**Hand-over after customer visit: small FPV quadcopter**

The customer runs an online shop for hobby pilots. It wants a 3-inch long-range quadcopter, flown by an analog picture in goggles and sold ready to bind. Expect 500 a year. It is a mid-priced product: cost matters, but pilots pay for a craft they can repair.

**Use**
- Flights of a few kilometres out and back over open country, in dry weather, from dusty ground and short grass.
- Full thrust at least 2.5 times the take-off weight, with battery and action camera aboard.
- It must survive a hard landing on one corner: 30 N upward under one motor.
- After a crash, the pilot replaces a broken arm or a bent motor shaft at a table with hand tools, without soldering.

**Size and mass**
- With propellers and antennas on, but no battery or action camera, it fits a case 210 mm wide, 240 mm long and 90 mm high.
- No more than 200 g without battery and action camera.

**What it must take**
- Strapped-on lithium packs of four to six cells, 25.2 V full, up to 88 g, with XT30 plugs.
- The shop's 3-inch propellers: hub 5 mm high, 1.5 mm bore, two M2 holes 5 mm apart.
- The shop's FPV camera, 19 mm wide with M2 threads in its sides, set by hand anywhere from level to 30° up.
- An action camera of up to 60 g. Its holder has two fingers 2 mm thick, 5 mm apart, on an M3 bolt.
- Boards on the 20 × 20 mm M2 pattern. Pilots also fit video transmitters on 25.5 × 25.5 mm.
- The pilot's 900 MHz radio and 5.8 GHz goggles. The video antenna screws on by SMA.

## Design

**What the brief comes down to**

The heaviest take-off sets the thrust. I budget 165 g dry, but expect about 181 g with the metals chosen below. With an 88 g pack and a 60 g camera that is 329 g, or 3.2 N. The 30 N landing sets the arms. Repair without soldering sets how the frame comes apart.

**Fitting four 76 mm discs around a camera**

1. *A wide X.* The motors sit 74.5 mm from the centre, on arms at 39.7° to the cross axis. They are 114.6 mm apart across and 95.2 mm fore and aft, which leaves 19 mm between front and rear discs. In plan the front discs pass the camera pod by just under 4 mm. A square X of the same diagonal would leave about 0.2 mm there.

2. *Two decks.* Boards lie between a bottom plate and a top plate 24.5 mm apart, and the pack is strapped on top. The speed controller and flight controller share the centre. The video transmitter sits 40 mm behind, over an air slot. The retainer above it carries the receiver and has holes on both patterns: with 20 × 20 alone, each hole would miss the screw of a 25.5 mm transmitter by 3.9 mm.

**An arm that two screws hold in the frame**

3. *Separate arms.* A one-piece base with arms would be lighter and need fewer screws, but one broken arm would scrap it. Here each root lies between the 1.5 mm bottom plate and a 2 mm clamp plate, on M2 screws 8 and 23.4 mm from the centre. The mitred roots butt on each other. The board screws are sunk in the clamp plate and don't enter the arms.

4. *Arm section.* The arm is 3 mm thick and 8.6 mm wide at the root. At the outer screw 6.5 mm of width is left:
   - 30 N at the motor: 30 × 51.1 / (6.5 × 3²/6) = 157 MPa.
   - 30 N at the tip, 11 mm further out: about 190 MPa.

   7075-T6 yields near 500 MPa. For vibration, k = 3 × 71,000 × 16.7 / 46.5³ = 35 N/mm. With some 18 g at the end, the arm rings near 220 Hz. Hover turns the rotors at about 300 to 330 Hz, so they cross the resonance at low throttle. How hard the gyro is shaken there is to be measured.

5. *Aluminium, not carbon laminate.* Laminate would save some 20 g. Aluminium takes knurled press nuts and countersinks without splitting, and bends before it breaks. At 181 g the craft would be 19 g under the mass limit, which only weighing can confirm.

**Motors with a replaceable bell**

6. *Power.* At 3450 rpm per volt the motor gives 2.8 mN·m per ampere, so 7 A gives 0.019 N·m. At 36,000 rpm that is 73 W. With a 76 mm disc and a figure of merit of 0.55, thrust is (2 × 1.2 × 0.00454 × (0.55 × 73)²)^(1/3) = 2.6 N. Four give 10.4 N.

7. *Make the metalwork, buy the winding.* A complete bought motor is less work, but the shop then depends on its supplier for matching bells. I buy wound stators, magnets and bearings, and make base, bell, flux ring and shaft. Bell and shaft lift out together once the motor is off its arm and an E-clip is out, so a bent shaft costs one spare bell.

8. *Running gear.* The 2 mm shaft runs in two shielded bearings, 8.8 mm between centres. Thrust pulls it up against the clip, a washer and an O-ring. The O-ring, squeezed from 0.6 to 0.48 mm, takes up end play. Behind each magnet the steel ring keeps 0.85 mm of iron.

**Nose, tail and feet**

9. *Nylon fittings pushed onto the posts.* TPU would cushion better. Sintered PA12 is stiffer, holds a reamed bore and is tough in every direction. The sleeves are reamed to 3.97 mm for 4 mm posts and nipped 0.04 mm by the top plate, so they need no screws of their own.

10. *Camera.* One M2 screw a side is both pivot and clamp. The tilt runs from level to 35°. Three prongs above, 2.7 mm thick at 5 mm pitch, leave 2.3 mm for each holder finger.

11. *Antennas apart.* The SMA socket points 43° up and aft, holding the video antenna clear of the pack. The 147 mm radio dipole runs across the tail, about 15 mm below the rear blades.

12. *Feet.* Each has a keel under its motor and a hook round the arm's tip. They keep the lowest screw heads 2.5 mm off the ground. Brass sleeves carry the motor screws' preload, which nylon would let creep away.

**Four to six cells on one set of boards**

13. Four motors at 7 A draw up to 28 A through an XT30 plug, which takes 30 A in short bursts. The MOSFETs are rated 40 V and the capacitor 35 V, against 25.2 V. Six cells could spin an unloaded motor to 87,000 rpm, so the flight controller scales throttle by pack voltage, for 40,000 rpm at most.

14. Silicone grommets isolate the boards. Taller ones under the flight controller let a USB plug pass over the motor wires. The centre stack's screws end 1.4 mm below the top plate.

15. Three wires per motor run along the arm under one wrap of tape. The battery leads rise through the top plate's front notch. The camera lead has a folded loop, so the pod lifts off with both plugs in. Thin coaxes join transmitter to SMA socket and receiver to dipole.

**Making it, 500 a year**

- Plates and arms: drilled and routed from 7075-T6 sheet, then anodised. All are flat and need no tooling; one arm, turned over, serves every corner.
- Posts, motor bases, bells: turned from 6061-T6; bases and bells then milled.
- Flux rings: turned from mild steel and broached. Shafts: turned from 420 stainless, hardened and ground.
- Pod, tail, feet, retainer: PA12 powder. This allows hollow and raked shapes without a mould.
- Boards: FR4, 1.6 mm thick for the speed controller, 1 mm for the flight controller. Both are drawn bare; their chips aren't in the model yet.
- Bought: propellers, stators, magnets, bearings, camera, transmitter, receiver, antennas, connectors, grommets, fasteners.

**Putting it together**

1. Lay the arms on the bottom plate. Press nuts into the clamp plate, lock in the board screws, lower it on and drive eight arm screws.
2. Screw on the posts.
3. Build and balance the motors. Hook on the feet and screw each motor down through foot and arm.
4. Fit and solder the speed controller, then add flight controller, transmitter, retainer and receiver.
5. Push the loaded pod and tail down their posts and close the top plate.
6. Tape the wires and add the antenna. Check rotation, then fit the propellers with patch-locked screws, as adhesive can crack polycarbonate.

To change an arm: take off the motor and foot (four screws), slit the tape, remove two arm screws and slide it out.

**Check against the brief**

| Target | Verdict |
|---|---|
| Case 210 × 240 × 90 mm | Met: about 191 × 210 × 79 mm, battery lead included |
| 200 g dry | To be weighed with both controllers' chips on: about 181 g expected, 16 g over my own budget |
| Thrust 2.5 × weight | To be tested: 10.4 / 3.2 = 3.2 estimated |
| 30 N under a motor | Arm holds, 157 MPa; foot and clamped joint to be tested |
| Arm and shaft repair | Met, no soldering |
| Camera, level to 30° | Met: 0 to 35°; grip in a crash to be tested |
| Action camera holder | Fit met: 2.3 mm gaps for 2 mm fingers; carrying 60 g to be tested |
| Board patterns | Holes met: 20 × 20 at both stacks, 25.5 × 25.5 at the transmitter, in the bottom plate and the receiver's retainer |
| Packs: 88 g, 25.2 V, XT30 | Plug and part ratings met, with full thrust in short bursts only; strap's grip and throttle limit to be tested |
| Propellers, radio, goggles | Fit met: 1.48 mm pilot, two M2 threads 5 mm apart; 900 MHz receiver, 5.8 GHz transmitter, SMA socket |
| A few kilometres; dust, short grass | To be tested: flight time, radio range, and grit or grass in the open bells |
| Mid price | Not costed: parts and labour to be priced before release |

Weak spots still open:
- The speed controller's four bridges lose an estimated 3.2 W at full thrust and rely on flight air and short bursts. Their temperature must be measured to set how long a burst may last.
- There is no fuse or switch, as is usual on such craft. The shop has yet to be asked if it agrees.
- Nylon feet cushion little. If drop tests crack them or bend shafts, the feet need a softer material.
- With an 88 g pack, take-off mass is about 269 g, above the 250 g line that many flying rules use. Whether its pilots can live with that is a question for the shop.

design.py (build123d, millimetres) builds the pieces and their assembly, and ends with product, the parts list, where each made piece names the folder of its shop programs. Its other words: bodies: what moves as one, the first standing still; joins: how the copies of a body hold; joints: a tree, each at 0 in the pose drawn; holds_by: the pair that keeps a setting, or hand, or load; cables: drawn only; order: each copy with the way it comes from, and how far; show: about six seconds of the product at work; in_place: wound, tied or threaded where it sits; carries: the load of its use; yearly: how many are made in a year; spec: the ratings, loads, sizes and flows of such a product; drives: what moves each axis; tools: tool points with their payload; balances: it walks, flies, swims or balances. Part 1 of 2:

FILE: design.py
"""3-inch long range FPV quadcopter. The nose points to -y, the craft's left side to +x."""
import math
from functools import cache

from build123d import *


# ---- Fasteners: all M2
M2, M2_PITCH, M2_CLEAR, M2_CLOSE = 2, 0.4, 2.2, 2.1
NUT_H, THIN_NUT_H, LOCK_NUT_H, PRINTED_HOLE = 1.6, 1, 2.2, 2.4
SUNK_HEAD_D, SUNK_BELOW = 4.5, 0.1  # ISO 10642, a little under flush
PRESS_NUT_D, PRESS_NUT_H, PRESS_NUT_HOLE = 5.6, 1.5, 3.7

DIAGONAL, ARM_ANGLE = 149, 39.7
REACH = DIAGONAL / 2
PLATE_T, ARM_T, CLAMP_T = 1.5, 3, 2
POST_D, POST_L, POST_THREAD = 4, 24.5, 6
FRONT_POST, REAR_POST = (13.4, -36), (8.1, 61.4)
STACK, WHOOP, REAR_STACK_Y = 20, 25.5, 40  # the 20 x 20 and 25.5 x 25.5 board patterns
OUTER_SCREW_R, INNER_SCREW_R, MITRE_GAP = 23.4, 8, 0.04
LOBE_END, LOBE_HALF = 28, 4.6
TIP_ANGLE, TIP_R = 22, 12  # the arm's tip is cranked toward the nose or the tail
MOTOR_PCD, CLIP_RELIEF = 9, 5  # 4 x M2 on 9 mm, the mount of 11xx to 15xx motors
KEEL_H, SOLE_T, BUMPER_R, BUMPER_HALF, BUMPER_CAP = 4.5, 2.5, 15.2, 3.6, 2.3
LIMITER_D, LIMITER_GRIP = 3, 0.08  # brass sleeves in the sole take the motor screws' preload

# ---- Heights over the floor
ARM_Z = KEEL_H + SOLE_T
BOTTOM_Z = ARM_Z - PLATE_T
MOTOR_Z = ARM_Z + ARM_T
CLAMP_TOP = MOTOR_Z + CLAMP_T
TOP_Z = ARM_Z + POST_L

# ---- Motor 1505 KV3450, 9 teeth and 12 poles; heights from the top of the arm
LUG_R, LUG_W, LUG_T, BASE_HUB_D = 6.5, 4, 2.6, 7.6
TUBE_D, TUBE_TOP, TUBE_BORE = 6.47, 11.3, 4.2
BEARING_BORE, BEARING_D, BEARING_W, BALL_PCD, BALL_D = 2, 5, 2.5, 3.5, 0.8  # MR52ZZ
SEAT_D = 4.99  # a light press for the outer rings
STATOR_D, STATOR_H, STATOR_Z, STATOR_BORE, TEETH, TOOTH_W = 15, 5, 5, 6.5, 9, 1.5
COIL_IN, COIL_OUT, COIL_W, COIL_END, LEAD_OUT_R = 4.3, 6.7, 2.9, 1.2, 6.2
POLES, AIR_GAP, MAGNET_H, MAGNET_T, MAGNET_ARC = 12, 0.2, 5.5, 0.65, 25
RING_D, RING_BORE, KEYWAY_PLAY, GLUE = 18.44, 16.4, 0.2, 0.02  # a keyway for each magnet; its play a side is in degrees
KEYWAY_R = STATOR_D / 2 + AIR_GAP + MAGNET_T + GLUE  # the 0.85 of iron behind it carries the magnets' flux at under 1.7 T
MAGNET_Z, LEDGE_BORE = STATOR_Z + (STATOR_H - MAGNET_H) / 2, 15.8
LEDGE_Z = MAGNET_Z + MAGNET_H  # ring and magnets stop on a ledge in the bell
BELL_D, BELL_BORE, BELL_Z, BELL_FLOOR, BELL_SHOULDER, BELL_CONE, BELL_TOP, BELL_BOSS_D = 20, 18.4, 3.2, 11.8, 12.4, 15.4, 16.4, 8
VENTS, VENT_IN, VENT_OUT, VENT_Z = 5, 4.4, 9.1, BELL_FLOOR - 0.2
SHAFT_END, JOURNAL_D, COLLAR_D, SHAFT_SEAT_D, PILOT_D, PILOT_L, HOLE_LEAD_IN = -2, 1.99, 2.9, 2.02, 1.48, 4, 0.15
SHIM_D, SHIM_T, CLIP_T, GROOVE_D, GROOVE_W = 3.2, 0.3, 0.4, 1.5, 0.45
CORD, CORD_FITTED = 0.6, 0.48  # an O-ring under the lower bearing takes up the end play, and preloads the pair
CLIP_Z = -CORD_FITTED - SHIM_T - CLIP_T
PROP_SCREWS, PROP_SCREW_L = 5, 8  # T-mount: a 1.5 pilot between two M2, 5 apart

# ---- Propeller 3016; a row: radius, leading edge, trailing edge, their heights, thickness
PROP_D, HUB_D, HUB_H, HUB_BORE, HUB_DRAFT, BLADES, BLADE_EDGE = 76, 10, 5, 1.5, 1, 3, 0.15
CORE_PITCH, CORE_L, CORE_W, CORE_H = 5.6, 4, 1.9, 3.7
BLADE = [(3.8, 2.5, -2.5, 3.7, 0.9, 1.7), (7, 3.7, -4.2, 4.2, 0.4, 1.3), (10.5, 4.5, -5.2, 4.4, 0.4, 1), (15, 4.8, -5.1, 4.5, 0.5, 0.85),
         (22, 4.5, -4, 4, 1.4, 0.7), (29, 3.7, -3, 3.2, 1.7, 0.55), (34, 2.7, -2.5, 2.7, 1.7, 0.45), (PROP_D / 2, 1.2, -2.2, 2.2, 1.6, 0.35)]
# name, side (+ is left), end (+ is the tail), sense (+ is anticlockwise from above), angle of the first blade
ROTORS = [("front left", 1, -1, -1, 85), ("front right", -1, -1, 1, 78), ("rear right", -1, 1, -1, 270), ("rear left", 1, 1, 1, 36)]

# ---- Camera pod and camera (micro size: 19 wide, M2 side threads)
SLEEVE_R, SLEEVE_RELIEF, SLEEVE_LAND = 3.2, POST_D + 0.3, 2.5
SLEEVE_BORE, SLEEVE_REAMED = POST_D - 0.09, POST_D - 0.03  # a land at each end is printed small and reamed to grip the post
SLEEVE_H = POST_L + 0.04  # nipped by the top plate
CAMERA_W, LENS_D, LENS_FACE, CAMERA_FRONT, CAMERA_BACK, CAMERA_THREAD, CAMERA_SOCKET_Z = 19, 14, 9.2, 2.5, 8.5, 4, 5
CHEEK_GAP, FRICTION_R = 0.2, 3.5
PIVOT_Y, PIVOT_Z, CAMERA_TILT, TILT_MAX = -51.8, 22.3, 30, 35
POD_BACK, POD_CHIN, POD_NOSE, POD_NOSE_HALF, POD_FLOOR, POD_CEILING, POD_ROOF, ROOF_FRONT, CHEEK_T = -39.4, -60.7, -66.9, 11.4, 8.4, 32.3, 33.9, -53, 1.5
PRONG_T, PRONG_PITCH, FORK_Y, FORK_Z, FORK_R, FORK_HOLE = 2.7, 5, -43.6, 42.3, 4.2, 3.3

# ---- Tail mount, radio antenna and video antenna (SMA, 1/4-36); lengths along the antenna from its seat
RAKE, SEAT_Y, SEAT_Z, SEAT_T = 43, 71.5, 23.7, 2.5
TAIL_END, TAIL_CHEEK, DIPOLE_Y, DIPOLE_Z, DIPOLE_D = 79.2, 3, 75.2, 10.8, 4.4
DIPOLE_SPAN, DIPOLE_HUB_L, DIPOLE_GRIP, DIPOLE_WIRE_D, DIPOLE_TIP_D, DIPOLE_TIP_L = 147, 37, 0.08, 1.3, 3.3, 15.5  # the radio's T antenna, 900 MHz
SMA_D, SMA_PITCH, SMA_HOLE, SMA_HEX, SMA_L, SMA_TAIL = 6.35, 0.706, 6.7, 8, 8.5, 9  # the hole prints to the standard's 6.5
COUPLING_Z, COUPLING_TOP, HEAD_D, HEAD_Z, HEAD_H, HEAD_TURN = 4.5, 11, 17, 52, 13, -60

# ---- Board stacks
BOARD_T, FC_T, FC_HALF, BOARD_HOLE = 1.6, 1, 14, 3.2
GROMMET_D, GROMMET_H, SPACER_H, RETAINER_T, STACK_SCREW_L = 5, 7, 3, 2, 20
FLANGE_H = (GROMMET_H - BOARD_T) / 2
LONG_FLANGE, SHORT_FLANGE = 4.2, 2.2  # the flight controller's grommets lift a USB plug of 12.35 x 6.5 clear of the motors' wires
ESC_Z = CLAMP_TOP + THIN_NUT_H + FLANGE_H
FC_Z = ESC_Z + BOARD_T + FLANGE_H + LONG_FLANGE
VTX_Z = ARM_Z + FLANGE_H
RETAINER_Z = ARM_Z + GROMMET_H + SPACER_H
ESC_HALF, ESC_END, ESC_FRONT, ESC_REAR, ESC_TAB_HALF = 15, 14.5, -22.5, 18.5, 9.5  # the two tabs lie under the top plate
PHASE_X, PHASE_PITCH = 13.6, 3.2
BATTERY_PAD, BATTERY_HOLE, CAP_LEG = (4.4, -19.3), 2, (1.4, -20.8)
STACK_WAYS, SOCKET_BACK = 8, 0.5
FC_PAD_X, FC_PAD_PITCH, FC_PADS = -12.7, 1.5, 10
REAR_PADS_Y, REAR_PADS = 12.7, 8
SOCKET_DEEP, SOCKET_H, PLUG_OUT, PLUG_GRIP = 4.3, 2.9, 1.6, 0.02  # JST SH, side entry, pitch 1
USB_W, USB_H, USB_L, USB_OUT, USB_PEG_BACK, USB_PEGS, USB_PEG_D = 8.9, 3.2, 7.3, 0.5, 6.25, 5.78, 0.65  # USB-C
VTX_HALF, VTX_CUT, VTX_SOCKET_Y = 14.5, 4.3, 26.5
RX_W, RX_L, RX_T, RX_Y, RX_PAD_PITCH, PAD_T = 11, 18, 1, 36.5, 2.5, 1  # a nano receiver
RX_Z = RETAINER_Z + RETAINER_T + PAD_T
UFL_AT, UFL_D, UFL_H, UFL_NECK = (-3, 6.5), 2, 1.25, 3.5  # U.FL
CAP_D, CAP_L, CAP_Y, LEG_D, LEG_PITCH = 10, 12.5, -24.5, 0.6, 5

# ---- Wiring
WIRE_D, WIRE_PITCH, SIGNAL_D, LEAD_D, COAX_D = 1.4, 1.45, 0.7, 3, 1.13
TAPE_FROM, TAPE_TO, TAPE_T, SLEEVE_FROM, SLEEVE_L = 32.5, 40.5, 0.25, 60, 6.5
XT30_W, XT30_H, XT30_L, XT30_PINS, SHRINK_L = 10.2, 5.2, 13, 5, 13  # XT30 male
XT30_AT, XT30_RISE = (7, 7.4, 74), 12

ON_FLOOR = (Align.CENTER, Align.CENTER, Align.MIN)
CORNERS = [(side, end) for _, side, end, _, _ in ROTORS]


def polar(radius, angle, across=0):
    """The point that lies so far out along a ray, and so far to its left."""
    c, s = math.cos(math.radians(angle)), math.sin(math.radians(angle))
    return radius * c - across * s, radius * s + across * c


def outline(corners):
    """A face through corners (x, y, radius), each rounded by its radius."""
    with BuildSketch(mode=Mode.PRIVATE) as face:
        with BuildLine():
            ends = []
            for before, (x, y, r), after in zip(corners[-1:] + corners, corners, corners[1:] + corners[:1]):
                tip = Vector(x, y)
                a, b = (Vector(*before[:2]) - tip).normalized(), (Vector(*after[:2]) - tip).normalized()
                half = math.radians(a.get_angle(b)) / 2
                ends.append((tip + a * r / math.tan(half), tip + b * r / math.tan(half)))
                if r:
                    ThreePointArc(ends[-1][0], tip + (a + b).normalized() * (r / math.sin(half) - r), ends[-1][1])
            for (_, start), (end, _) in zip(ends, ends[1:] + ends[:1]):
                Line(start, end)
        make_face()
    found = face.face()
    return found if found.normal_at().Z > 0 else -found


def both_sides(half):
    return half + [(-x, y, r) for x, y, r in reversed(half)]


def drop(wide_y, wide_r, narrow_y, narrow_r):
    """A drop-shaped window on the centre line."""
    lean = (wide_r - narrow_r) / (narrow_y - wide_y)
    flank = [(r * math.sqrt(1 - lean**2), y + r * lean) for y, r in ((wide_y, wide_r), (narrow_y, narrow_r))]
    way = math.copysign(1, narrow_y - wide_y)
    left = [(-x, y) for x, y in flank]
    with BuildSketch(mode=Mode.PRIVATE) as window:
        with BuildLine():
            Line(*flank)
            ThreePointArc(flank[1], (0, narrow_y + way * narrow_r), left[1])
            Line(*left)
            ThreePointArc(left[0], (0, wide_y - way * wide_r), flank[0])
        make_face()
    return window.sketch


def turned(profile):
    """A solid of revolution about z from (radius, z) points."""
    with BuildPart(mode=Mode.PRIVATE) as body:
        with BuildSketch(Plane.XZ):
            Polygon(*profile, align=None)
        revolve(axis=Axis.Z)
    return body.part


def ring(bore, outside, height, z=0):
    return turned([(bore / 2, z), (outside / 2, z), (outside / 2, z + height), (bore / 2, z + height)])


def square(pitch, y=0):
    return [(side * pitch / 2, y + end * pitch / 2) for side, end in CORNERS]


def on_arms(radius):
    x, y = polar(radius, ARM_ANGLE)
    return [(side * x, end * y) for side, end in CORNERS]


POSTS = [(side * x, y) for x, y in (FRONT_POST, REAR_POST) for side in (1, -1)]
ARM_SCREWS = on_arms(OUTER_SCREW_R) + on_arms(INNER_SCREW_R)
MOTORS = on_arms(REACH)
MOTOR_HOLES = [polar(MOTOR_PCD / 2, 45 + 90 * k) for k in range(4)]
RAKED = Plane((0, SEAT_Y, SEAT_Z), x_dir=(1, 0, 0), z_dir=(0, *polar(1, RAKE)))


# ================================================================ Frame
def lobe(end):
    """The corners of the tongue that covers an arm's root, from the side of the craft round to its middle."""
    return [(x, end * y, 3.5) for x, y in (polar(LOBE_END, ARM_ANGLE, -LOBE_HALF), polar(LOBE_END, ARM_ANGLE, LOBE_HALF))]


def lobe_edge(x, across):
    """The y at which a tongue's edge passes x."""
    return x * math.tan(math.radians(ARM_ANGLE)) + across / math.cos(math.radians(ARM_ANGLE))


def make_bottom_plate():
    nose, waist, flank, neck = 12.7, 13.5, 11.3, 11.3
    front, rear = FRONT_POST[1] - SLEEVE_R, REAR_POST[1] + SLEEVE_R
    ears = [c for y in (REAR_STACK_Y - WHOOP / 2, REAR_STACK_Y + WHOOP / 2) for c in ((flank, y - 4.2, 1.5), (15.3, y - 1.6, 2), (15.3, y + 1.6, 2), (flank, y + 4.2, 1.5))]
    with BuildPart() as plate:
        with BuildSketch():
            add(outline(both_sides([
                (9.6, -33.5, 3), (10.2, front, 2.8), (16.6, front, 3), (16.6, -33.5, 3), (nose, -31, 2), (nose, -17.7, 1.6),
                *lobe(-1)[::-1], (waist, -lobe_edge(waist, -LOBE_HALF), 3), (waist, lobe_edge(waist, -LOBE_HALF), 3), *lobe(1),
                (neck, lobe_edge(neck, LOBE_HALF), 2.5), *ears, (flank, rear, 3), (4.9, rear, 3), (4.4, 57, 4)])))
            for y, d in ((10, 4), (17, 4.5)):
                with GridLocations(0, 2 * y, 1, 2):
                    Circle(d / 2, mode=Mode.SUBTRACT)
            with Locations((0, REAR_STACK_Y)):
                SlotOverall(30, 13, rotation=90, mode=Mode.SUBTRACT)  # air for the transmitter
            with Locations(*POSTS, *square(STACK, REAR_STACK_Y), *square(WHOOP, REAR_STACK_Y)):
                Circle(M2_CLEAR / 2, mode=Mode.SUBTRACT)
            with Locations(*ARM_SCREWS):
                Circle(M2_CLOSE / 2, mode=Mode.SUBTRACT)
        extrude(amount=PLATE_T)
    return plate.part


def make_clamp_plate():
    """Upside down: the stack screws' heads are sunk in the face that lies on the arms."""
    waist, ear, ear_r = 13.5, WHOOP / math.sqrt(2), 3
    half = [(3, -lobe_edge(3, LOBE_HALF), 4), *lobe(-1)[::-1], (waist, -lobe_edge(waist, -LOBE_HALF), 1.5), (waist, -ear_r + 0.2, 1.2), (ear + ear_r, -ear_r, 2.9)]
    with BuildPart() as plate:
        with BuildSketch():
            add(outline(both_sides(half + [(x, -y, r) for x, y, r in reversed(half)])))
            with Locations((ear, 0), (-ear, 0)):
                Circle(M2_CLEAR / 2, mode=Mode.SUBTRACT)
            with Locations(*ARM_SCREWS):
                Circle(PRESS_NUT_HOLE / 2, mode=Mode.SUBTRACT)
            Circle(4, mode=Mode.SUBTRACT)
        extrude(amount=CLAMP_T)
        with Locations(*[(x, y, CLAMP_T) for x, y in square(STACK)]):
            CounterSinkHole(M2_CLEAR / 2, SUNK_HEAD_D / 2 + SUNK_BELOW, CLAMP_T, 90)
    return plate.part


def make_top_plate():
    waist, front, rear = 11, FRONT_POST[1] - 3, REAR_POST[1] + 3
    with BuildPart() as plate:
        with BuildSketch():
            add(outline(both_sides([
                (9.6, -31, 5.5), (10.4, front, 2.6), (16.4, front, 3), (16.4, -32, 3), (13, -28.5, 2), (13, -23.5, 1.5), (15.6, -20.3, 2), (waist, -15.3, 2),
                (waist, 17, 1.5), (16.3, 21.6, 1.8), (waist, 26.3, 1.5), (waist, rear, 2.9), (5.1, rear, 2.9), (4.6, 53.5, 4.4)])))
            add(drop(-10.3, 4.8, 7.2, 1.3), mode=Mode.SUBTRACT)
            add(drop(32, 4.7, 14.6, 1.5), mode=Mode.SUBTRACT)
            with Locations(*POSTS):
                Circle(M2_CLEAR / 2, mode=Mode.SUBTRACT)
        extrude(amount=PLATE_T)
    return plate.part


ROOT_HALF, SHANK_R, SHANK_HALF = 4.3, 49, 3.1


def arm_half(r):
    """Half the arm's width at r from the middle of the craft, where it tapers."""
    return ROOT_HALF + (SHANK_HALF - ROOT_HALF) * (r - LOBE_END) / (SHANK_R - LOBE_END)


def make_arm():
    """About the motor's axis, pointing to +x. Turned over, it serves the other hand. Its root is mitred to butt on both neighbours."""
    shank = [(LOBE_END - REACH, ROOT_HALF, 20), (SHANK_R - REACH, SHANK_HALF, 60), (-2.6, 6.1, 2.2), (0, 4.7, 1.5)]
    point, slope = MITRE_GAP - REACH, math.tan(math.radians(ARM_ANGLE))
    root = [(point + ROOT_HALF * slope, ROOT_HALF, 0.5), (point, 0, 1), (point + ROOT_HALF / slope, -ROOT_HALF, 0.5)]
    with BuildPart() as arm:
        with BuildSketch():
            add(outline([*root, *[(x, -y, r) for x, y, r in shank], (3.4, -6.4, 2.2), (6.7, -3.4, 2.2), (6.3, -0.8, 1.5),
                         (*polar(TIP_R, TIP_ANGLE, -2.3), 1.8), (*polar(TIP_R, TIP_ANGLE, 2.3), 1.8), (5.8, 5.3, 2), (3, 6.3, 2.2), *shank[::-1]]))
            Circle(CLIP_RELIEF / 2, mode=Mode.SUBTRACT)
            with Locations(*MOTOR_HOLES):
                Circle(M2_CLEAR / 2, mode=Mode.SUBTRACT)
            with Locations((OUTER_SCREW_R - REACH, 0), (INNER_SCREW_R - REACH, 0)):
                Circle(M2_CLOSE / 2, mode=Mode.SUBTRACT)
            with Locations(((OUTER_SCREW_R + INNER_SCREW_R) / 2 - REACH, 0)):
                SlotOverall(9, 3, mode=Mode.SUBTRACT)  # lightened between the plates
        extrude(amount=ARM_T)
    return arm.part


def make_post():
    with BuildPart() as post:
        Cylinder(POST_D / 2, POST_L, align=ON_FLOOR)
        chamfer(post.edges().filter_by(GeomType.CIRCLE), 0.3)
        for end in (Plane.XY.offset(POST_L), Plane.XY.reverse()):
            with Locations(end):
                Hole(M2 / 2, POST_THREAD)
                Hole((M2 - M2_PITCH) / 2, POST_THREAD + 1.5)
    return post.part


def post_bore():
    """The way of a post through a sleeve: a lead-in, a land, a relief and a second land."""
    r, relief, land = SLEEVE_BORE / 2, SLEEVE_RELIEF / 2, ARM_Z + SLEEVE_LAND
    lower = [(0, ARM_Z), (r + 0.3, ARM_Z), (r, ARM_Z + 0.3), (r, land), (relief, land + 0.5)]
    return turned(lower + [(x, 2 * ARM_Z + SLEEVE_H - z) for x, z in reversed(lower)])


def foot(hand):
    """Under the motor's axis, z = 0 on the floor. A sole with a keel, and a bumper that hooks over the arm's tip."""
    side = [(-10, 4.2, 2), (-6.6, 4.9, 1.5), (-4.2, 6.6, 2), (-1.9, 5.7, 1), (0, 6.9, 1.2), (1.9, 5.7, 1)]
    tip = lambda r, across, radius=0: (*polar(r, TIP_ANGLE, across), radius)
    gap, heel, heel_out = 0.3, 8.4, -5
    nose = [tip(BUMPER_R, -BUMPER_HALF, 3.3), tip(BUMPER_R, BUMPER_HALF, 3.1)]
    with BuildPart() as part:
        with BuildSketch(Plane.XY.offset(KEEL_H)):
            add(outline([*[(x, -y, r) for x, y, r in side], (4.2, -6.7, 2), (7, -3.8, 2), tip(heel - 1.5, heel_out - 0.3, 1), *nose, tip(heel, BUMPER_HALF + 0.2, 3), (3.6, 6.6, 2), *side[::-1]]))
        extrude(amount=SOLE_T)
        with BuildSketch(Plane.XY.offset(KEEL_H)):
            Ellipse(5.8, 5.6)
        with BuildSketch():
            Ellipse(1.7, 2.4)
        loft()
        with BuildSketch(Plane.XY.offset(ARM_Z)):
            add(outline([tip(heel - 1.5, heel_out - 0.3), *nose, tip(heel, BUMPER_HALF + 0.2)]))
            add(outline([tip(0, -8), tip(heel, -8), tip(heel, -3.1), tip(TIP_R + gap, -2.6, 1.2), tip(TIP_R + gap, 8), tip(0, 8)]), mode=Mode.SUBTRACT)
        extrude(amount=ARM_T + gap)
        with BuildSketch(Plane.XY.offset(MOTOR_Z + gap)):
            add(outline([tip(heel - 0.2, heel_out - 0.3, 1), tip(BUMPER_R + 0.2, -BUMPER_HALF - 0.2, 3.5), tip(BUMPER_R + 0.2, BUMPER_HALF + 0.2, 3.3), tip(heel - 0.2, BUMPER_HALF + 0.5, 1)]))
        extrude(amount=BUMPER_CAP)
        fillet(part.edges().group_by(Axis.Z)[-1], 0.8)
        for radius, height in ((2.1, KEEL_H), ((LIMITER_D - LIMITER_GRIP) / 2, ARM_Z)):
            with BuildSketch():
                with Locations(*MOTOR_HOLES):
                    Circle(radius)
            extrude(amount=height, mode=Mode.SUBTRACT)
        if hand < 0:
            mirror(about=Plane.XZ, mode=Mode.REPLACE)
    return part.part


def make_foot_a():
    """Rear left and front right."""
    return foot(1)


def make_foot_b():
    """Front left and rear right."""
    return foot(-1)


def make_camera_pod():
    """In the craft's coordinates: a tapered hood that slides down the two front posts."""
    post_x, post_y = FRONT_POST
    half, inside, rear = post_x + SLEEVE_R, CAMERA_W / 2 + CHEEK_GAP, post_y + SLEEVE_R
    prong_out = PRONG_PITCH + PRONG_T / 2
    with BuildPart() as pod:
        with BuildSketch(Plane.YZ):
            add(outline([(rear, ARM_Z, 0), (POD_CHIN, ARM_Z, 0), (POD_NOSE, 21, 14), (-58.5, POD_ROOF, 12), (rear, POD_ROOF, 0)]))
        extrude(amount=half, both=True)
        with BuildSketch():
            add(outline(both_sides([(POD_NOSE_HALF, POD_NOSE, 0), (half, post_y - 1, 0), (half, rear, 0)])))
        extrude(amount=POD_ROOF, mode=Mode.INTERSECT)
        fillet([e for e in pod.edges() if min(abs(v.X) for v in e.vertices()) > inside and e.center().X * (e @ 0).X > 0 and abs(e.center().X) > inside
                and e.center().Y < post_y - 1.5 and e.center().Z > ARM_Z + 1], 1.2)
        # the sleeves, under the ears of the top plate
        with Locations((0, POD_BACK, 0)):
            Box(2 * half + 2, 10, POD_ROOF + 1, align=(Align.CENTER, Align.MIN, Align.MIN), mode=Mode.SUBTRACT)
        with BuildSketch(Plane.XY.offset(ARM_Z)):
            add(outline([(inside, POD_BACK, 0), (half - 0.45, POD_BACK, 0), (half, post_y - 1, 0), (half, rear, SLEEVE_R - 0.1), (post_x - SLEEVE_R, rear, SLEEVE_R - 0.1)]))
            mirror(about=Plane.YZ)
        extrude(amount=SLEEVE_H)
        with Locations(*POSTS[:2]):
            add(post_bore(), mode=Mode.SUBTRACT)
        # the camera's tunnel, open at the top ahead of the roof
        with BuildSketch(Plane.XZ.offset(-POD_BACK)):
            add(outline(both_sides([(inside, POD_FLOOR, 0.8), (inside, POD_CEILING, 2.8)])))
        extrude(amount=POD_BACK - POD_NOSE, mode=Mode.SUBTRACT)
        with BuildSketch(Plane.XY.offset(PIVOT_Z)):
            add(outline(both_sides([(inside, POD_NOSE, 0), (inside, ROOF_FRONT, 2.5)])))
        extrude(amount=POD_ROOF - PIVOT_Z, mode=Mode.SUBTRACT)
        # a pocket and two slots in each cheek
        with BuildPart(mode=Mode.SUBTRACT):
            with BuildSketch(Plane.YZ):
                add(outline([(-38.9, 9, 2.8), (-58.8, 8.8, 1), (-63.6, 21, 10), (-57.2, 30.8, 8), (-38.9, 30.3, 3.5)]))
            extrude(amount=half, both=True)
            with BuildSketch():
                add(outline([(inside + CHEEK_T, POD_NOSE, 0), (half + 1, POD_NOSE, 0), (half + 1, -37.6, 0), (inside + CHEEK_T, -41.5, 5)]))
                mirror(about=Plane.YZ)
            extrude(amount=POD_ROOF, mode=Mode.INTERSECT)
        # the camera touches only a raised pad in the springy middle of each cheek
        with Locations(*[Plane((side * inside, PIVOT_Y, PIVOT_Z), z_dir=(-side, 0, 0)) for side in (1, -1)]):
            Cone(FRICTION_R + 0.8, FRICTION_R, CHEEK_GAP, align=ON_FLOOR)
        with BuildSketch(Plane.YZ):
            with Locations((PIVOT_Y, PIVOT_Z)):
                Circle(PRINTED_HOLE / 2)
            with Locations((PIVOT_Y - 1.5, PIVOT_Z)):
                SlotCenterToCenter(3, 1.4)
            with Locations((PIVOT_Y - 2.4, PIVOT_Z - 4.4)):
                SlotCenterToCenter(1.8, 1.8, rotation=90)
        extrude(amount=half, both=True, mode=Mode.SUBTRACT)
        # the action camera's fork, with a blend and a rib on each side
        with BuildSketch(Plane.YZ) as prong:
            add(outline([(POD_BACK, POD_ROOF - 1, 0), (ROOF_FRONT + 1.3, POD_ROOF - 1, 0), (FORK_Y - 3.3, FORK_Z + FORK_R, FORK_R), (POD_BACK, FORK_Z + FORK_R, FORK_R - 0.1)]))
            with Locations((FORK_Y, FORK_Z)):
                Circle(FORK_HOLE / 2, mode=Mode.SUBTRACT)  # for the M3 bolt of a light camera's holder, whose fingers are 2 thick
        blade = extrude(amount=PRONG_T / 2, both=True, mode=Mode.PRIVATE)
        with GridLocations(PRONG_PITCH, 0, 3, 1):
            add(blade)
        for start, length, run, rise, radius in ((POD_BACK, 10.6, 4, 3.6, 4.2), (-45.3, 1.2, 5.8, 4.6, 30)):
            with BuildSketch(Plane.XZ.offset(-start)):
                with BuildLine():
                    Polyline((prong_out, POD_ROOF + rise), (prong_out - 1, POD_ROOF + rise), (prong_out - 1, POD_ROOF - 0.5), (prong_out + run, POD_ROOF - 0.5), (prong_out + run, POD_ROOF))
                    RadiusArc((prong_out + run, POD_ROOF), (prong_out, POD_ROOF + rise), radius)
                make_face()
                mirror(about=Plane.YZ)
            extrude(amount=length)
    return pod.part


def make_tail_mount():
    """In the craft's coordinates: two sleeves on the rear posts, and a wedge whose raked face takes the SMA socket."""
    post_x, post_y = REAR_POST
    half, wall, top = post_x + SLEEVE_R, post_y + SLEEVE_R, ARM_Z + SLEEVE_H
    on_seat = lambda down, under=0: tuple(RAKED.from_local_coords((0, down, -under)))[1:]
    with BuildPart() as tail:
        with BuildSketch(Plane.YZ):
            add(outline([(post_y, ARM_Z, 0), (TAIL_END, ARM_Z, 2.5), (TAIL_END, 12.5, 2.5), (*on_seat(5.5), 2), (*on_seat(-10), 0), (wall, top, 0), (post_y, top, 0)]))
        extrude(amount=half, both=True)
        with BuildSketch(Plane.XZ.offset(-post_y)):
            add(outline(both_sides([(half, ARM_Z, 0), (half, 22, 3), (post_x - 1, top, 0)])))
        extrude(amount=post_y - TAIL_END, mode=Mode.INTERSECT)
        with BuildSketch(Plane.XY.offset(ARM_Z)):
            with Locations((0, post_y)):
                Rectangle(2 * post_x, 2.6)
        extrude(amount=POST_L, mode=Mode.SUBTRACT)
        with BuildSketch(Plane.XY.offset(ARM_Z)):
            with Locations(*POSTS[2:]):
                Circle(SLEEVE_R)
        extrude(amount=SLEEVE_H)
        # a blind boss over the socket, and a bored one for an aerial tube on each side
        with Locations(RAKED * Pos(0, -10.3, -4)):
            add(turned([(0, 0), (4, 0), (4, 10), (3.4, 10.6), (0, 10.6)]))
        with Locations(*[RAKED * Pos(side * 9.4, 2.4, 0) for side in (1, -1)]):
            add(turned([(0, -9), (1.2, -9), (4, -4.5), (4, -2), (3, -0.5), (0, -0.5)]))
        with Locations((0, post_y + 1.3, 0)):
            Box(2 * (post_x - SLEEVE_R), 10, TOP_Z - 0.5, align=(Align.CENTER, Align.MAX, Align.MIN), mode=Mode.SUBTRACT)
        # hollow between the cheeks
        with BuildSketch(Plane.YZ):
            add(outline([(wall + 0.4, 0, 0), (TAIL_END + 2, 0, 0), (*on_seat(9, SEAT_T + 2), 0), (*on_seat(-2, SEAT_T + 2), 0), (wall + 0.4, 22, 0)]))
        extrude(amount=half - TAIL_CHEEK, both=True, mode=Mode.SUBTRACT)
        with BuildSketch():
            add(outline(both_sides([(half - TAIL_CHEEK, 75.6, 3.5), (half - TAIL_CHEEK, TAIL_END + 2, 0)])))
        extrude(amount=TOP_Z, mode=Mode.SUBTRACT)
        with BuildSketch(Plane.YZ):
            with Locations((DIPOLE_Y, DIPOLE_Z)):
                Circle(DIPOLE_D / 2)
            with Locations((69, 13.3)):
                SlotOverall(6, 2.2, rotation=35)
        extrude(amount=half + 3, both=True, mode=Mode.SUBTRACT)
        with BuildSketch(Plane.YZ):
            with Locations((DIPOLE_Y - DIPOLE_D / 2, DIPOLE_Z)):
                SlotOverall(3, COAX_D + 0.3)  # the right cheek lets the dipole's coax pass beside its hub
        extrude(amount=-half, mode=Mode.SUBTRACT)
        with Locations(*[RAKED * Pos(side * 9.8, 2.4, 0) for side in (1, -1)]):
            Hole(1.6, 5)
        # the socket's hole, and the hexagon that keeps it from turning
        with Locations(RAKED):
            Hole(SMA_HOLE / 2, SEAT_T)
        with BuildSketch(RAKED.offset(-SEAT_T)):
            RegularPolygon(SMA_HEX / 2 + 0.15, 6, major_radius=False, rotation=30)
        extrude(amount=-20, mode=Mode.SUBTRACT)
        # the posts, and a window in the front of each sleeve
        with Locations(*POSTS[2:]):
            add(post_bore(), mode=Mode.SUBTRACT)
        with BuildSketch(Plane.XZ.offset(-post_y)):
            with Locations(*[(x, ARM_Z + POST_L / 2) for x, _ in POSTS[2:]]):
                Ellipse(1.7, 5.8)
        extrude(amount=SLEEVE_R, mode=Mode.SUBTRACT)
    return tail.part


def make_retainer():
    """The cross over the video transmitter, which carries the receiver."""
    with BuildPart() as cross:
        with BuildSketch() as plan:
            for angle in (45, -45):
                SlotCenterToCenter(WHOOP * math.sqrt(2), 5.4, rotation=angle)
            Rectangle(11, 11)
            fillet([v for v in plan.vertices() if Vector(v).length < STACK / 2], 3)
            with Locations(*square(STACK), *square(WHOOP)):  # for a transmitter of either pattern
                Circle(PRINTED_HOLE / 2, mode=Mode.SUBTRACT)
        extrude(amount=RETAINER_T)
    return cross.part


def make_limiter():
    return ring(M2_CLOSE, LIMITER_D, SOLE_T)


# ================================================================ Motor
def make_motor_base():
    """Four lugs and the tube that takes a bearing from each end."""
    with BuildPart() as base:
        with BuildSketch() as star:
            for angle in (45, -45):
                SlotOverall(2 * LUG_R, LUG_W, rotation=angle)
            Circle(BASE_HUB_D / 2 + 0.2)
            fillet([v for v in star.vertices() if abs(Vector(v).length - BASE_HUB_D / 2 - 0.2) < 0.01 and min(abs(v.X), abs(v.Y)) > 0.1], 1.05)
        extrude(amount=LUG_T)
        add(turned([(0, LUG_T), (BASE_HUB_D / 2, LUG_T), (BASE_HUB_D / 2, STATOR_Z), (TUBE_D / 2, STATOR_Z), (TUBE_D / 2, TUBE_TOP - 0.2), (TUBE_D / 2 - 0.2, TUBE_TOP), (0, TUBE_TOP)]))
        for end in (Plane.XY.offset(TUBE_TOP), Plane.XY.reverse()):
            with Locations(end):
                Hole(TUBE_BORE / 2, TUBE_TOP)
                CounterSinkHole(SEAT_D / 2, SEAT_D / 2 + 0.15, BEARING_W, 90)
        with Locations(*MOTOR_HOLES):
            Cylinder(M2 / 2, LUG_T, align=ON_FLOOR, mode=Mode.SUBTRACT)
    return base.part


def vent():
    """One of the bell's swept windows."""
    return outline([(*polar(VENT_IN, -17), 1.1), (*polar(VENT_OUT + 0.2, -19), 1.2), (*polar(VENT_OUT + 0.3, 6), 7), (*polar(VENT_OUT + 0.2, 31), 1.1), (*polar(6.6, 31), 3), (*polar(VENT_IN, 21), 1.1)])


def make_bell():
    with BuildPart() as bell:
        add(turned([(BELL_BORE / 2 + 0.2, BELL_Z), (BELL_D / 2 - 0.2, BELL_Z), (BELL_D / 2, BELL_Z + 0.2), (BELL_D / 2, BELL_SHOULDER), (BELL_BOSS_D / 2, BELL_CONE), (BELL_BOSS_D / 2, BELL_TOP),
                    (BEARING_BORE / 2, BELL_TOP), (BEARING_BORE / 2, BELL_FLOOR + HOLE_LEAD_IN), (BEARING_BORE / 2 + HOLE_LEAD_IN, BELL_FLOOR),
                    (LEDGE_BORE / 2, BELL_FLOOR), (LEDGE_BORE / 2, LEDGE_Z), (BELL_BORE / 2, LEDGE_Z), (BELL_BORE / 2, BELL_Z + 0.2)]))
        with BuildSketch(Plane.XY.offset(VENT_Z)):
            with PolarLocations(0, VENTS):
                add(vent())
            with GridLocations(PROP_SCREWS, 0, 2, 1):
                Circle(M2 / 2)
        extrude(amount=BELL_TOP - VENT_Z, mode=Mode.SUBTRACT)
    return bell.part


def make_flux_ring():
    """Twelve keyways leave ribs between them, which space the magnets while their glue sets."""
    top = LEDGE_Z - BELL_Z
    with BuildPart() as yoke:
        add(turned([(RING_BORE / 2, 0), (RING_D / 2, 0), (RING_D / 2, top - 0.3), (RING_D / 2 - 0.3, top), (RING_BORE / 2, top)]))
        with BuildSketch(Plane.XZ):
            Polygon((STATOR_D / 2, 0), (KEYWAY_R, 0), (KEYWAY_R, top), (STATOR_D / 2, top), align=None)
        keyway = revolve(axis=Axis.Z, revolution_arc=MAGNET_ARC + 2 * KEYWAY_PLAY, mode=Mode.PRIVATE)
        with PolarLocations(0, POLES, -KEYWAY_PLAY):
            add(keyway, mode=Mode.SUBTRACT)
    return yoke.part


def make_shaft():
    """It is pressed into the bell up to its collar, which rests on the upper bearing; the journal slides through both inner rings."""
    r, groove, top = JOURNAL_D / 2, CLIP_Z + GROOVE_W, BELL_TOP + PILOT_L
    with BuildPart() as shaft:
        add(turned([(0, SHAFT_END), (r - 0.2, SHAFT_END), (r, SHAFT_END + 0.2), (r, CLIP_Z), (GROOVE_D / 2, CLIP_Z), (GROOVE_D / 2, groove), (r, groove),
                    (r, TUBE_TOP), (COLLAR_D / 2, TUBE_TOP), (COLLAR_D / 2, BELL_FLOOR), (SHAFT_SEAT_D / 2, BELL_FLOOR), (SHAFT_SEAT_D / 2, BELL_TOP - 0.4),
                    (PILOT_D / 2, BELL_TOP - 0.1), (PILOT_D / 2, top - 0.2), (PILOT_D / 2 - 0.2, top), (0, top)]))
    return shaft.part


def make_stator():
    with BuildPart() as stack:
        with BuildSketch():
            Circle(STATOR_D / 2)
            Circle(COIL_OUT + 0.25, mode=Mode.SUBTRACT)
            with PolarLocations(STATOR_D / 2, TEETH, 180 / TEETH):
                Rectangle(2, 1.2, mode=Mode.SUBTRACT)
            with PolarLocations(5.5, TEETH):
                Rectangle(3.4, TOOTH_W)
            Circle(COIL_IN - 0.1)
            Circle(STATOR_BORE / 2, mode=Mode.SUBTRACT)
        extrude(amount=STATOR_H)
    return stack.part


def make_winding():
    """Nine coils, their links, and the three ends that the wires are soldered to."""
    with BuildPart() as coils:
        with BuildSketch(Plane.YZ.offset(COIL_IN)):
            with Locations((0, STATOR_H / 2)):
                RectangleRounded(COIL_W, STATOR_H + 2 * COIL_END, 1.2)
                Rectangle(TOOTH_W, STATOR_H, mode=Mode.SUBTRACT)
        coil = extrude(amount=COIL_OUT - COIL_IN, mode=Mode.PRIVATE)
        with PolarLocations(0, TEETH):
            add(coil)
        add(ring(2 * LEAD_OUT_R - 1.4, 2 * LEAD_OUT_R + 0.6, 0.7, -COIL_END - 0.3))
        with Locations(*[(-LEAD_OUT_R + 0.2 * abs(k), k * WIRE_PITCH, 0.4 - STATOR_Z) for k in (-1, 0, 1)]):
            Cylinder(0.45, STATOR_Z - COIL_END - 0.4, align=ON_FLOOR)
    return coils.part


def make_magnet():
    with BuildPart() as magnet:
        with BuildSketch(Plane.XZ):
            Polygon((STATOR_D / 2 + AIR_GAP, 0), (KEYWAY_R - GLUE, 0), (KEYWAY_R - GLUE, MAGNET_H), (STATOR_D / 2 + AIR_GAP, MAGNET_H), align=None)
        revolve(axis=Axis.Z, revolution_arc=MAGNET_ARC)
    return magnet.part


def make_outer_ring():
    with BuildPart() as race:
        add(ring(BALL_PCD + 0.1, BEARING_D, BEARING_W))
        with Locations((0, 0, BEARING_W / 2)):
            Torus(BALL_PCD / 2, BALL_D / 2 + 0.03, mode=Mode.SUBTRACT)
    return race.part


def make_inner_ring():
    """With its balls as one ring."""
    with BuildPart() as race:
        add(ring(BEARING_BORE, BALL_PCD, BEARING_W))
        with Locations((0, 0, BEARING_W / 2)):
            Torus(BALL_PCD / 2, BALL_D / 2)
    return race.part


def make_shim():
    return ring(BEARING_BORE + 0.05, SHIM_D, SHIM_T)


def make_o_ring():
    with BuildPart() as o_ring:
        Torus((BEARING_BORE + CORD) / 2, CORD / 2)
    return o_ring.part


def make_clip():
    with BuildPart() as clip:
        add(ring(GROOVE_D, 4, CLIP_T))
        Box(2, 1.3, CLIP_T, align=(Align.MIN, Align.CENTER, Align.MIN), mode=Mode.SUBTRACT)
    return clip.part


# ================================================================ Propeller
def chord(row, sense, along, rise=0):
    """The point of a blade's section that lies so far from its trailing edge (0) to its leading edge (1)."""
    radius, lead, trail, lead_z, trail_z, _ = row
    return Vector(radius, sense * (trail + (lead - trail) * along), trail_z + (lead_z - trail_z) * along + rise)


def blade_section(row, sense):
    """A thin cambered aerofoil with a round nose."""
    at, thick, land = lambda along, rise=0: chord(row, sense, along, rise), row[5], BLADE_EDGE / 2
    with BuildLine(mode=Mode.PRIVATE) as section:
        Bezier(at(1), at(1, 0.6 * thick), at(0.55, 1.7 * thick), at(0, land))
        Line(at(0, land), at(0, -land))
        Bezier(at(0, -land), at(0.55, 0.2 * thick), at(1, -0.5 * thick), at(1))
    return Face(section.wire())


def propeller(sense):
    with BuildPart() as prop:
        blade = loft([blade_section(row, sense) for row in BLADE], mode=Mode.PRIVATE)
        Cone(HUB_D / 2, HUB_D / 2 - HUB_H * math.tan(math.radians(HUB_DRAFT)), HUB_H, align=ON_FLOOR)
        fillet(prop.edges().sort_by(Axis.Z)[-1], 0.3)
        with PolarLocations(0, BLADES):
            add(blade)
        with BuildSketch():
            Circle(HUB_BORE / 2)
            with GridLocations(PROP_SCREWS, 0, 2, 1):
                Circle(M2_CLEAR / 2)
        extrude(amount=HUB_H, mode=Mode.SUBTRACT)
        with BuildSketch():
            with GridLocations(0, CORE_PITCH, 1, 2):
                SlotOverall(CORE_L, CORE_W)
        extrude(amount=CORE_H, taper=HUB_DRAFT, mode=Mode.SUBTRACT)  # cored from below
    return prop.part


def make_propeller_cw():
    return propeller(-1)


def make_propeller_ccw():
    return propeller(1)


# ================================================================ Boards
def make_speed_controller():
    """The bare board, with a tab at the rear for its socket, and one in front for the battery leads, whose stripped ends are soldered through it."""
    with BuildPart() as board:
        with BuildSketch():
            add(outline(both_sides([(ESC_TAB_HALF - 2, ESC_FRONT, 1.5), (ESC_TAB_HALF, -ESC_END, 1), (ESC_HALF, -ESC_END, 2.5), (ESC_HALF, ESC_END, 2.5), (ESC_TAB_HALF, ESC_REAR, 2.5)])))
            with Locations(*square(STACK)):
                Circle(BOARD_HOLE / 2, mode=Mode.SUBTRACT)
            for (x, y), d in ((CAP_LEG, LEG_D + 0.2), (BATTERY_PAD, BATTERY_HOLE)):
                with Locations((x, y), (-x, y)):
                    Circle(d / 2, mode=Mode.SUBTRACT)
        extrude(amount=BOARD_T)
    return board.part


def make_flight_controller():
    with BuildPart() as board:
        with BuildSketch():
            RectangleRounded(2 * FC_HALF, 2 * FC_HALF, 2.5)
            with Locations(*square(STACK)):
                Circle(BOARD_HOLE / 2, mode=Mode.SUBTRACT)
            with Locations(*[(FC_HALF + USB_OUT - USB_PEG_BACK, side * USB_PEGS / 2) for side in (1, -1)]):
                Circle(USB_PEG_D / 2, mode=Mode.SUBTRACT)
        extrude(amount=FC_T)
    return board.part


def make_transmitter_board():
    """With its radio chip, amplifier, choke and small parts; its corners are broken off along rows of holes."""
    with BuildPart() as board:
        with BuildSketch() as plan:
            Rectangle(2 * VTX_HALF, 2 * VTX_HALF)
            chamfer(plan.vertices(), VTX_CUT)
            with Locations(*square(STACK)):
                Circle(BOARD_HOLE / 2, mode=Mode.SUBTRACT)
            with Locations((7, -12.8), (-7, -12.8)):
                Circle(0.7, mode=Mode.SUBTRACT)
            with PolarLocations((VTX_HALF - VTX_CUT / 2) * math.sqrt(2), 4, 45):
                with GridLocations(0, 0.8, 1, 7):
                    Circle(0.25, mode=Mode.SUBTRACT)
        extrude(amount=BOARD_T)
        with Locations((0, 0, BOARD_T)):
            for x, y, w, h, high in ((8.5, 1, 6, 6, 0.9), (1.5, 5.5, 3, 3, 0.9), (-6.7, 2.8, 4.4, 4.4, 2.2), (-8.3, -4, 4, 4, 0.9), (1, -3, 3.2, 2.5, 0.8), (-5.5, 7.5, 2, 3.2, 1.6)):
                with Locations((x, y)):
                    Box(w, h, high, align=ON_FLOOR)
            with Locations((5, -6), (12.7, -3), (-12.5, -3), (5.3, 8), (-2.5, 1)):
                with GridLocations(0, 1.2, 1, 3):
                    Box(1.2, 0.6, 0.6, align=ON_FLOOR)
    return board.part


def make_transmitter_key():
    with BuildPart() as key:
        Box(2.8, 4.6, 1.6, align=ON_FLOOR)
        with Locations((-1.7, 0, 0.3)):
            Box(0.9, 1.8, 1, align=ON_FLOOR)
    return key.part


def make_transmitter_jack():
    """MMCX jack; its mouth is at y = 0."""
    with BuildPart() as jack:
        Box(4, 4.6, 3.8, align=(Align.CENTER, Align.MAX, Align.MIN))
        with Locations(Plane((0, 0, 1.9), z_dir=(0, 1, 0))):
            Hole(1.2, 2.8)
    return jack.part


def make_coax_plug():
    """Right-angle MMCX plug, about the jack's mouth."""
    with BuildPart() as plug:
        with Locations((0, 0, 1.9)):
            Box(3.5, 3.4, 3.5, align=(Align.CENTER, Align.MIN, Align.CENTER))
            Cylinder(1.21, 5, rotation=(90, 0, 0))
        with Locations((0, 1.8, 2)):
            Cylinder(1.1, 4, align=ON_FLOOR)
    return plug.part


def make_receiver():
    """Its four pads are at the front, and the antenna's socket at the rear."""
    with BuildPart() as receiver:
        Box(RX_W, RX_L, RX_T, align=ON_FLOOR)
        with Locations((0, 0, RX_T)):
            for x, y, w, high in ((-1.5, -3, 5, 0.9), (2.5, 3, 4, 0.9), (-3, 2, 2, 0.6)):
                with Locations((x, y)):
                    Box(w, w, high, align=ON_FLOOR)
            with Locations(UFL_AT):
                Box(3, 3, 0.35, align=ON_FLOOR)
                Cylinder(UFL_D / 2, UFL_H, align=ON_FLOOR)
    return receiver.part

def make_dipole_plug():
    """U.FL plug, about its socket; the coax leaves to +y."""
    with BuildPart() as plug:
        with Locations((0, 0, 0.35)):
            Cylinder(1.3, 2, align=ON_FLOOR)
        with Locations((0, 0, UFL_H + COAX_D / 2)):
            Box(1.5, UFL_NECK, 1.4, align=(Align.CENTER, Align.MIN, Align.CENTER))
        Cylinder((UFL_D - PLUG_GRIP) / 2, UFL_H, align=ON_FLOOR, mode=Mode.SUBTRACT)
    return plug.part


def make_dipole():
    """Along x: a rubber hub, whose thick middle is pushed through one cheek of the tail and catches between the two, and two wires with capped tips."""
    hub, end, wire, tip = (DIPOLE_D + DIPOLE_GRIP) / 2, DIPOLE_SPAN / 2, DIPOLE_WIRE_D / 2, DIPOLE_TIP_D / 2
    cheek = REAR_POST[0] + SLEEVE_R
    with BuildPart() as dipole:
        with BuildSketch():
            add(outline(both_sides([(end, 0, 0), (end, tip, tip - 0.2), (end - DIPOLE_TIP_L, tip, 0.4), (end - DIPOLE_TIP_L, wire, 0), (DIPOLE_HUB_L / 2, wire, 0),
                                    (DIPOLE_HUB_L / 2, 1.5, 0.3), (cheek, hub, 0), (cheek - TAIL_CHEEK, hub, 0), (cheek - TAIL_CHEEK - 0.5, hub + 0.35, 1)])))
        revolve(axis=Axis.X)
    return dipole.part


def make_foam_pad():
    with BuildPart() as pad:
        Box(8, 8, PAD_T, align=ON_FLOOR)
    return pad.part


def socket(ways):
    """JST SH socket that stands on z = 0; its mouth is at y = 0 and looks to +y."""
    with BuildPart() as body:
        Box(ways + 2, SOCKET_DEEP, SOCKET_H, align=(Align.CENTER, Align.MAX, Align.MIN))
        add(plug_nose(ways), mode=Mode.SUBTRACT)
    return body.part


def plug_nose(ways, grip=0):
    rib = ways / 2 + 0.6 + grip
    with BuildPart(mode=Mode.PRIVATE) as nose:
        with BuildSketch(Plane.XZ):
            add(outline(both_sides([(rib, 0.5, 0), (rib, 1.3, 0), (ways / 2 + 0.2, 1.3, 0), (ways / 2 + 0.2, SOCKET_H - 0.5, 0)])))  # keyed by a rib on each side
        extrude(amount=3.3)
    return nose.part


def plug(ways):
    with BuildPart() as body:
        add(plug_nose(ways, PLUG_GRIP))
        with Locations((0, 0, SOCKET_H / 2)):
            Box(ways + 2, PLUG_OUT, SOCKET_H - 0.4, align=(Align.CENTER, Align.MIN, Align.CENTER))
    return body.part


def make_usb_socket():
    """Its mouth is at y = 0 and looks to +y."""
    with BuildPart() as usb:
        with BuildSketch(Plane.XZ):
            with Locations((0, USB_H / 2)):
                RectangleRounded(USB_W, USB_H, 1.3)
        extrude(amount=USB_L)
        with BuildSketch(Plane.XZ):
            with Locations((0, USB_H / 2)):
                RectangleRounded(8.34, 2.56, 1.1)
                Rectangle(6.7, 0.7, mode=Mode.SUBTRACT)
        extrude(amount=6.2, mode=Mode.SUBTRACT)
    return usb.part


def make_capacitor():
    """In the craft's coordinates: the can lies on a foam pad, and its legs are bent up into the speed controller."""
    z = ARM_Z + PAD_T - 0.2 + CAP_D / 2
    with BuildPart() as can:
        with Locations(Plane((0, CAP_Y, z), z_dir=(0, -1, 0))):
            add(turned([(0, 0), (4.4, 0), (5, 0.6), (5, 1.6), (4.6, 2.1), (5, 2.6), (5, CAP_L - 0.6), (4.4, CAP_L), (0, CAP_L)]))
        for side in (1, -1):
            with BuildLine() as leg:
                FilletPolyline((side * LEG_PITCH / 2, CAP_Y - 0.3, z), (side * CAP_LEG[0], CAP_LEG[1], z + 1.5), (side * CAP_LEG[0], CAP_LEG[1], ESC_Z + BOARD_T + 0.5), radius=1.5)
            with BuildSketch(Plane(leg.wire() @ 0, z_dir=leg.wire() % 0)):
                Circle(LEG_D / 2)
            sweep(path=leg.wire())
    return can.part


def grommet(lower, board, upper):
    """Two grooved flanges and the waist that lies in the board; z = 0 is the board's underside."""
    r, waist, bore = GROMMET_D / 2, BOARD_HOLE / 2, M2 / 2 + 0.025
    flange = lambda h: [(bore, h), (r - 0.4, h), (r, h - 0.4), (r, h / 2 + 0.25), (r - 0.2, h / 2), (r, h / 2 - 0.25), (r, 0), (waist, 0)]
    return turned([(x, -z) for x, z in flange(lower)] + [(x, board + z) for x, z in reversed(flange(upper))])


def make_grommet():
    return grommet(FLANGE_H, BOARD_T, FLANGE_H)


def make_tall_grommet():
    return grommet(LONG_FLANGE, FC_T, SHORT_FLANGE)


def make_spacer():
    with BuildPart() as spacer:
        add(ring(M2 + 0.05, GROMMET_D + 0.2, SPACER_H))
        chamfer(spacer.edges().filter_by(GeomType.CIRCLE).group_by(SortBy.RADIUS)[-1], 0.3)
    return spacer.part


# ================================================================ Camera, antenna, battery lead
LOOKING = Plane((0, 0, 0), x_dir=(1, 0, 0), z_dir=(0, -1, 0))


def make_camera():
    """About its pivot, looking to -y."""
    with BuildPart() as camera:
        with BuildSketch(LOOKING.offset(-CAMERA_BACK)):
            RectangleRounded(CAMERA_W, CAMERA_W, 3)
        extrude(amount=CAMERA_BACK - CAMERA_FRONT)
        # the front shell tapers to the lens, with a lug on each side and a boss in each corner
        with BuildSketch(LOOKING.offset(-CAMERA_FRONT)):
            RectangleRounded(CAMERA_W - 0.6, CAMERA_W - 0.6, 3)
        with BuildSketch(LOOKING.offset(CAMERA_FRONT)):
            RectangleRounded(15.2, 15.2, 6.5)
        loft()
        with BuildSketch(Plane.YZ):
            with Locations((1.5, 0)):
                SlotCenterToCenter(3, 2 * CAMERA_FRONT)
        extrude(amount=CAMERA_W / 2, both=True)
        with BuildSketch(LOOKING.offset(-CAMERA_FRONT)):
            with Locations(*square(14)):
                Circle(1.6)
        extrude(amount=3)
        with Locations(LOOKING):
            add(turned([(0, CAMERA_FRONT), (7.4, CAMERA_FRONT), (7.4, 3.6), (6, 3.6), (6, 4.2), (LENS_D / 2, 4.2), (LENS_D / 2, LENS_FACE - 0.3), (LENS_D / 2 - 0.3, LENS_FACE),
                        (5.5, LENS_FACE), (5.5, LENS_FACE - 1.2), (0, LENS_FACE - 1.2)]))
        with Locations(*[Plane((side * CAMERA_W / 2, 0, 0), z_dir=(side, 0, 0)) for side in (1, -1)]):
            Hole(M2 / 2, CAMERA_THREAD)
        with Locations((0, CAMERA_BACK, CAMERA_SOCKET_Z)):
            Box(5, SOCKET_DEEP, SOCKET_H, align=(Align.CENTER, Align.MAX, Align.MIN), mode=Mode.SUBTRACT)  # for its socket
    return camera.part


def make_lens():
    with BuildPart() as glass:
        with BuildSketch(Plane.XZ):
            with BuildLine():
                Polyline((0, 1.9), (0, 0), (5.5, 0), (5.5, 0.8))
                TangentArc((0, 1.9), (5.5, 0.8), tangent=(1, 0))
            make_face()
        revolve(axis=Axis.Z)
    return glass.part


def hexagon(flats, z, height, bore=0):
    with BuildPart(mode=Mode.PRIVATE) as nut:
        with BuildSketch(Plane.XY.offset(z)):
            RegularPolygon(flats / 2, 6, major_radius=False, rotation=30)
        extrude(amount=height)
        edge = 0.1 * flats
        add(turned([(bore / 2, z), (0.48 * flats, z), (0.58 * flats, z + 0.6 * edge), (0.58 * flats, z + height - 0.6 * edge), (0.48 * flats, z + height), (bore / 2, z + height)]), mode=Mode.INTERSECT)
    return nut.part


def make_sma_socket():
    with BuildPart() as jack:
        add(turned([(0, -SMA_TAIL), (1.5, -SMA_TAIL), (1.5, -SEAT_T - 1), (SMA_D / 2, -SEAT_T - 1), (SMA_D / 2, SMA_L), (0, SMA_L)]))
        add(hexagon(SMA_HEX, -SEAT_T - 2, 2))
    return jack.part


def make_sma_nut():
    return hexagon(SMA_HEX, 0, 1.8, SMA_D)


def make_antenna_coupling():
    with BuildPart() as nut:
        add(hexagon(SMA_HEX, COUPLING_Z, COUPLING_TOP - COUPLING_Z))
        Cylinder(SMA_D / 2, SMA_L, align=ON_FLOOR, mode=Mode.SUBTRACT)
    return nut.part


def make_antenna():
    """Stepped sleeve, semi-rigid coax and the cap over the circular-polarised element."""
    r, top, z = HEAD_D / 2, HEAD_Z + HEAD_H, COUPLING_TOP
    with BuildPart() as antenna:
        add(turned([(0, z), (3.6, z), (3.6, z + 9), (2.9, z + 10), (2.9, z + 13), (2.4, z + 13.7), (2.4, z + 17.5), (1.9, z + 17.8), (1.9, HEAD_Z - 4), (2.7, HEAD_Z - 4),
                    (2.7, HEAD_Z - 0.8), (3.5, HEAD_Z), (r, HEAD_Z), (r, top), (0, top)]))
        fillet(antenna.edges().filter_by(GeomType.CIRCLE).group_by(SortBy.RADIUS)[-1], 1.4)
        with BuildPart(mode=Mode.PRIVATE) as panel:
            with BuildSketch(Plane.XZ):
                with Locations((0, top - 4)):
                    RectangleRounded(12.5, 12, 2)
            extrude(amount=r + 1)
            add(ring(HEAD_D - 0.9, HEAD_D + 4, HEAD_H, HEAD_Z), mode=Mode.INTERSECT)
        add(panel.part, mode=Mode.SUBTRACT)
    return antenna.part


def make_battery_plug():
    """XT30 male, pointing to +z; two cut corners key it."""
    w, h = XT30_W / 2, XT30_H / 2
    shape = lambda wall: outline([(w - wall, h - wall, 0.3), (1.5 - w + wall / 2, h - wall, 0.3), (wall - w, h - 1.5 - wall / 2, 0.3), (wall - w, 1.5 - h + wall / 2, 0.3), (1.5 - w + wall / 2, wall - h, 0.3), (w - wall, wall - h, 0.3)])
    with BuildPart() as housing:
        extrude(shape(0), XT30_L)
        extrude(Pos(0, 0, XT30_L) * shape(0.6), -6, mode=Mode.SUBTRACT)
        extrude(shape(0.5), 1.5, mode=Mode.SUBTRACT)
        with GridLocations(XT30_PINS, 0, 2, 1):
            Cylinder(1, XT30_L, align=ON_FLOOR, mode=Mode.SUBTRACT)
    return housing.part


def make_battery_pin():
    return turned([(0, -2), (1.5, -2), (1.5, 1.5), (1, 1.5), (1, XT30_L - 1.6), (0.6, XT30_L - 1), (0, XT30_L - 1)])


def make_lead_sleeve():
    r = LEAD_D / 2
    return turned([(r, 1.5), (r, -2), (r + 0.05, -2.5), (r + 0.05, -SHRINK_L), (r + 0.25, -SHRINK_L), (r + 0.3, -5), (r + 0.42, -3), (r + 0.42, 1.5)])


def make_tape():
    """One wrap round an arm and its three wires; x is the distance from the middle of the craft."""
    def section(r, skin):
        half, wires = arm_half(r) + skin, 1.5 * WIRE_PITCH + 0.3 + skin
        return Plane.YZ.offset(r) * outline(both_sides([(half, -skin, skin + 0.01), (half, ARM_T + skin, skin + 0.01), (wires, ARM_T + WIRE_D + 0.25 + skin, 0.6)]))
    with BuildPart() as wrap:
        loft([section(r, TAPE_T) for r in (TAPE_FROM, TAPE_TO)])
        loft([section(r, 0) for r in (TAPE_FROM, TAPE_TO)], mode=Mode.SUBTRACT)
    return wrap.part


def make_wire_sleeve():
    with BuildPart() as sleeve:
        with BuildSketch(Plane.YZ):
            with Locations((0, WIRE_D / 2 + 0.3)):
                SlotCenterToCenter(2 * WIRE_PITCH, WIRE_D + 0.6)
                SlotCenterToCenter(2 * WIRE_PITCH, WIRE_D + 0.1, mode=Mode.SUBTRACT)
        extrude(amount=SLEEVE_L)
    return sleeve.part


# ================================================================ Standard parts
@cache
def cap_screw(length):
    with BuildPart() as screw:
        add(turned([(0, -length), (0.75, -length), (1, 0.25 - length), (1, 0), (1.9, 0), (1.9, 1.8), (1.7, 2), (0, 2)]))
        with BuildSketch(Plane.XY.offset(2)):
            RegularPolygon(0.75, 6, major_radius=False)
        extrude(amount=-1.1, mode=Mode.SUBTRACT)
    return screw.part


@cache
def pan_screw(length):
    with BuildPart() as screw:
        add(turned([(0, -length), (0.75, -length), (1, 0.25 - length), (1, 0), (2, 0), (2, 0.7), (1.7, 1.25), (1.2, 1.6), (0, 1.6)]))
        with BuildSketch(Plane.XY.offset(1.6)):
            Rectangle(2, 0.5)
            Rectangle(0.5, 2)
        extrude(amount=-0.9, mode=Mode.SUBTRACT)
    return screw.part


def make_stack_screw():
    head = SUNK_HEAD_D / 2
    with BuildPart() as screw:
        add(turned([(0, -STACK_SCREW_L), (0.75, -STACK_SCREW_L), (1, 0.25 - STACK_SCREW_L), (1, 1 - head), (head, 0), (0, 0)]))
        with BuildSketch():
            RegularPolygon(0.65, 6, major_radius=False)
        extrude(amount=-0.8, mode=Mode.SUBTRACT)
    return screw.part


def make_propeller_screw():
    with BuildPart() as screw:
        with BuildSketch(Plane.XZ):
            with BuildLine():
                Polyline((1, 1.3), (0, 1.3), (0, -PROP_SCREW_L), (0.75, -PROP_SCREW_L), (1, 0.25 - PROP_SCREW_L), (1, 0), (1.75, 0), (1.75, 0.3))
                RadiusArc((1, 1.3), (1.75, 0.3), 1.4)
            make_face()
        revolve(axis=Axis.Z)
        with BuildSketch(Plane.XY.offset(1.3)):
            RegularPolygon(0.65, 6, major_radius=False)
        extrude(amount=-0.9, mode=Mode.SUBTRACT)
    return screw.part


def make_nut():
    return hexagon(4, 0, THIN_NUT_H, M2)
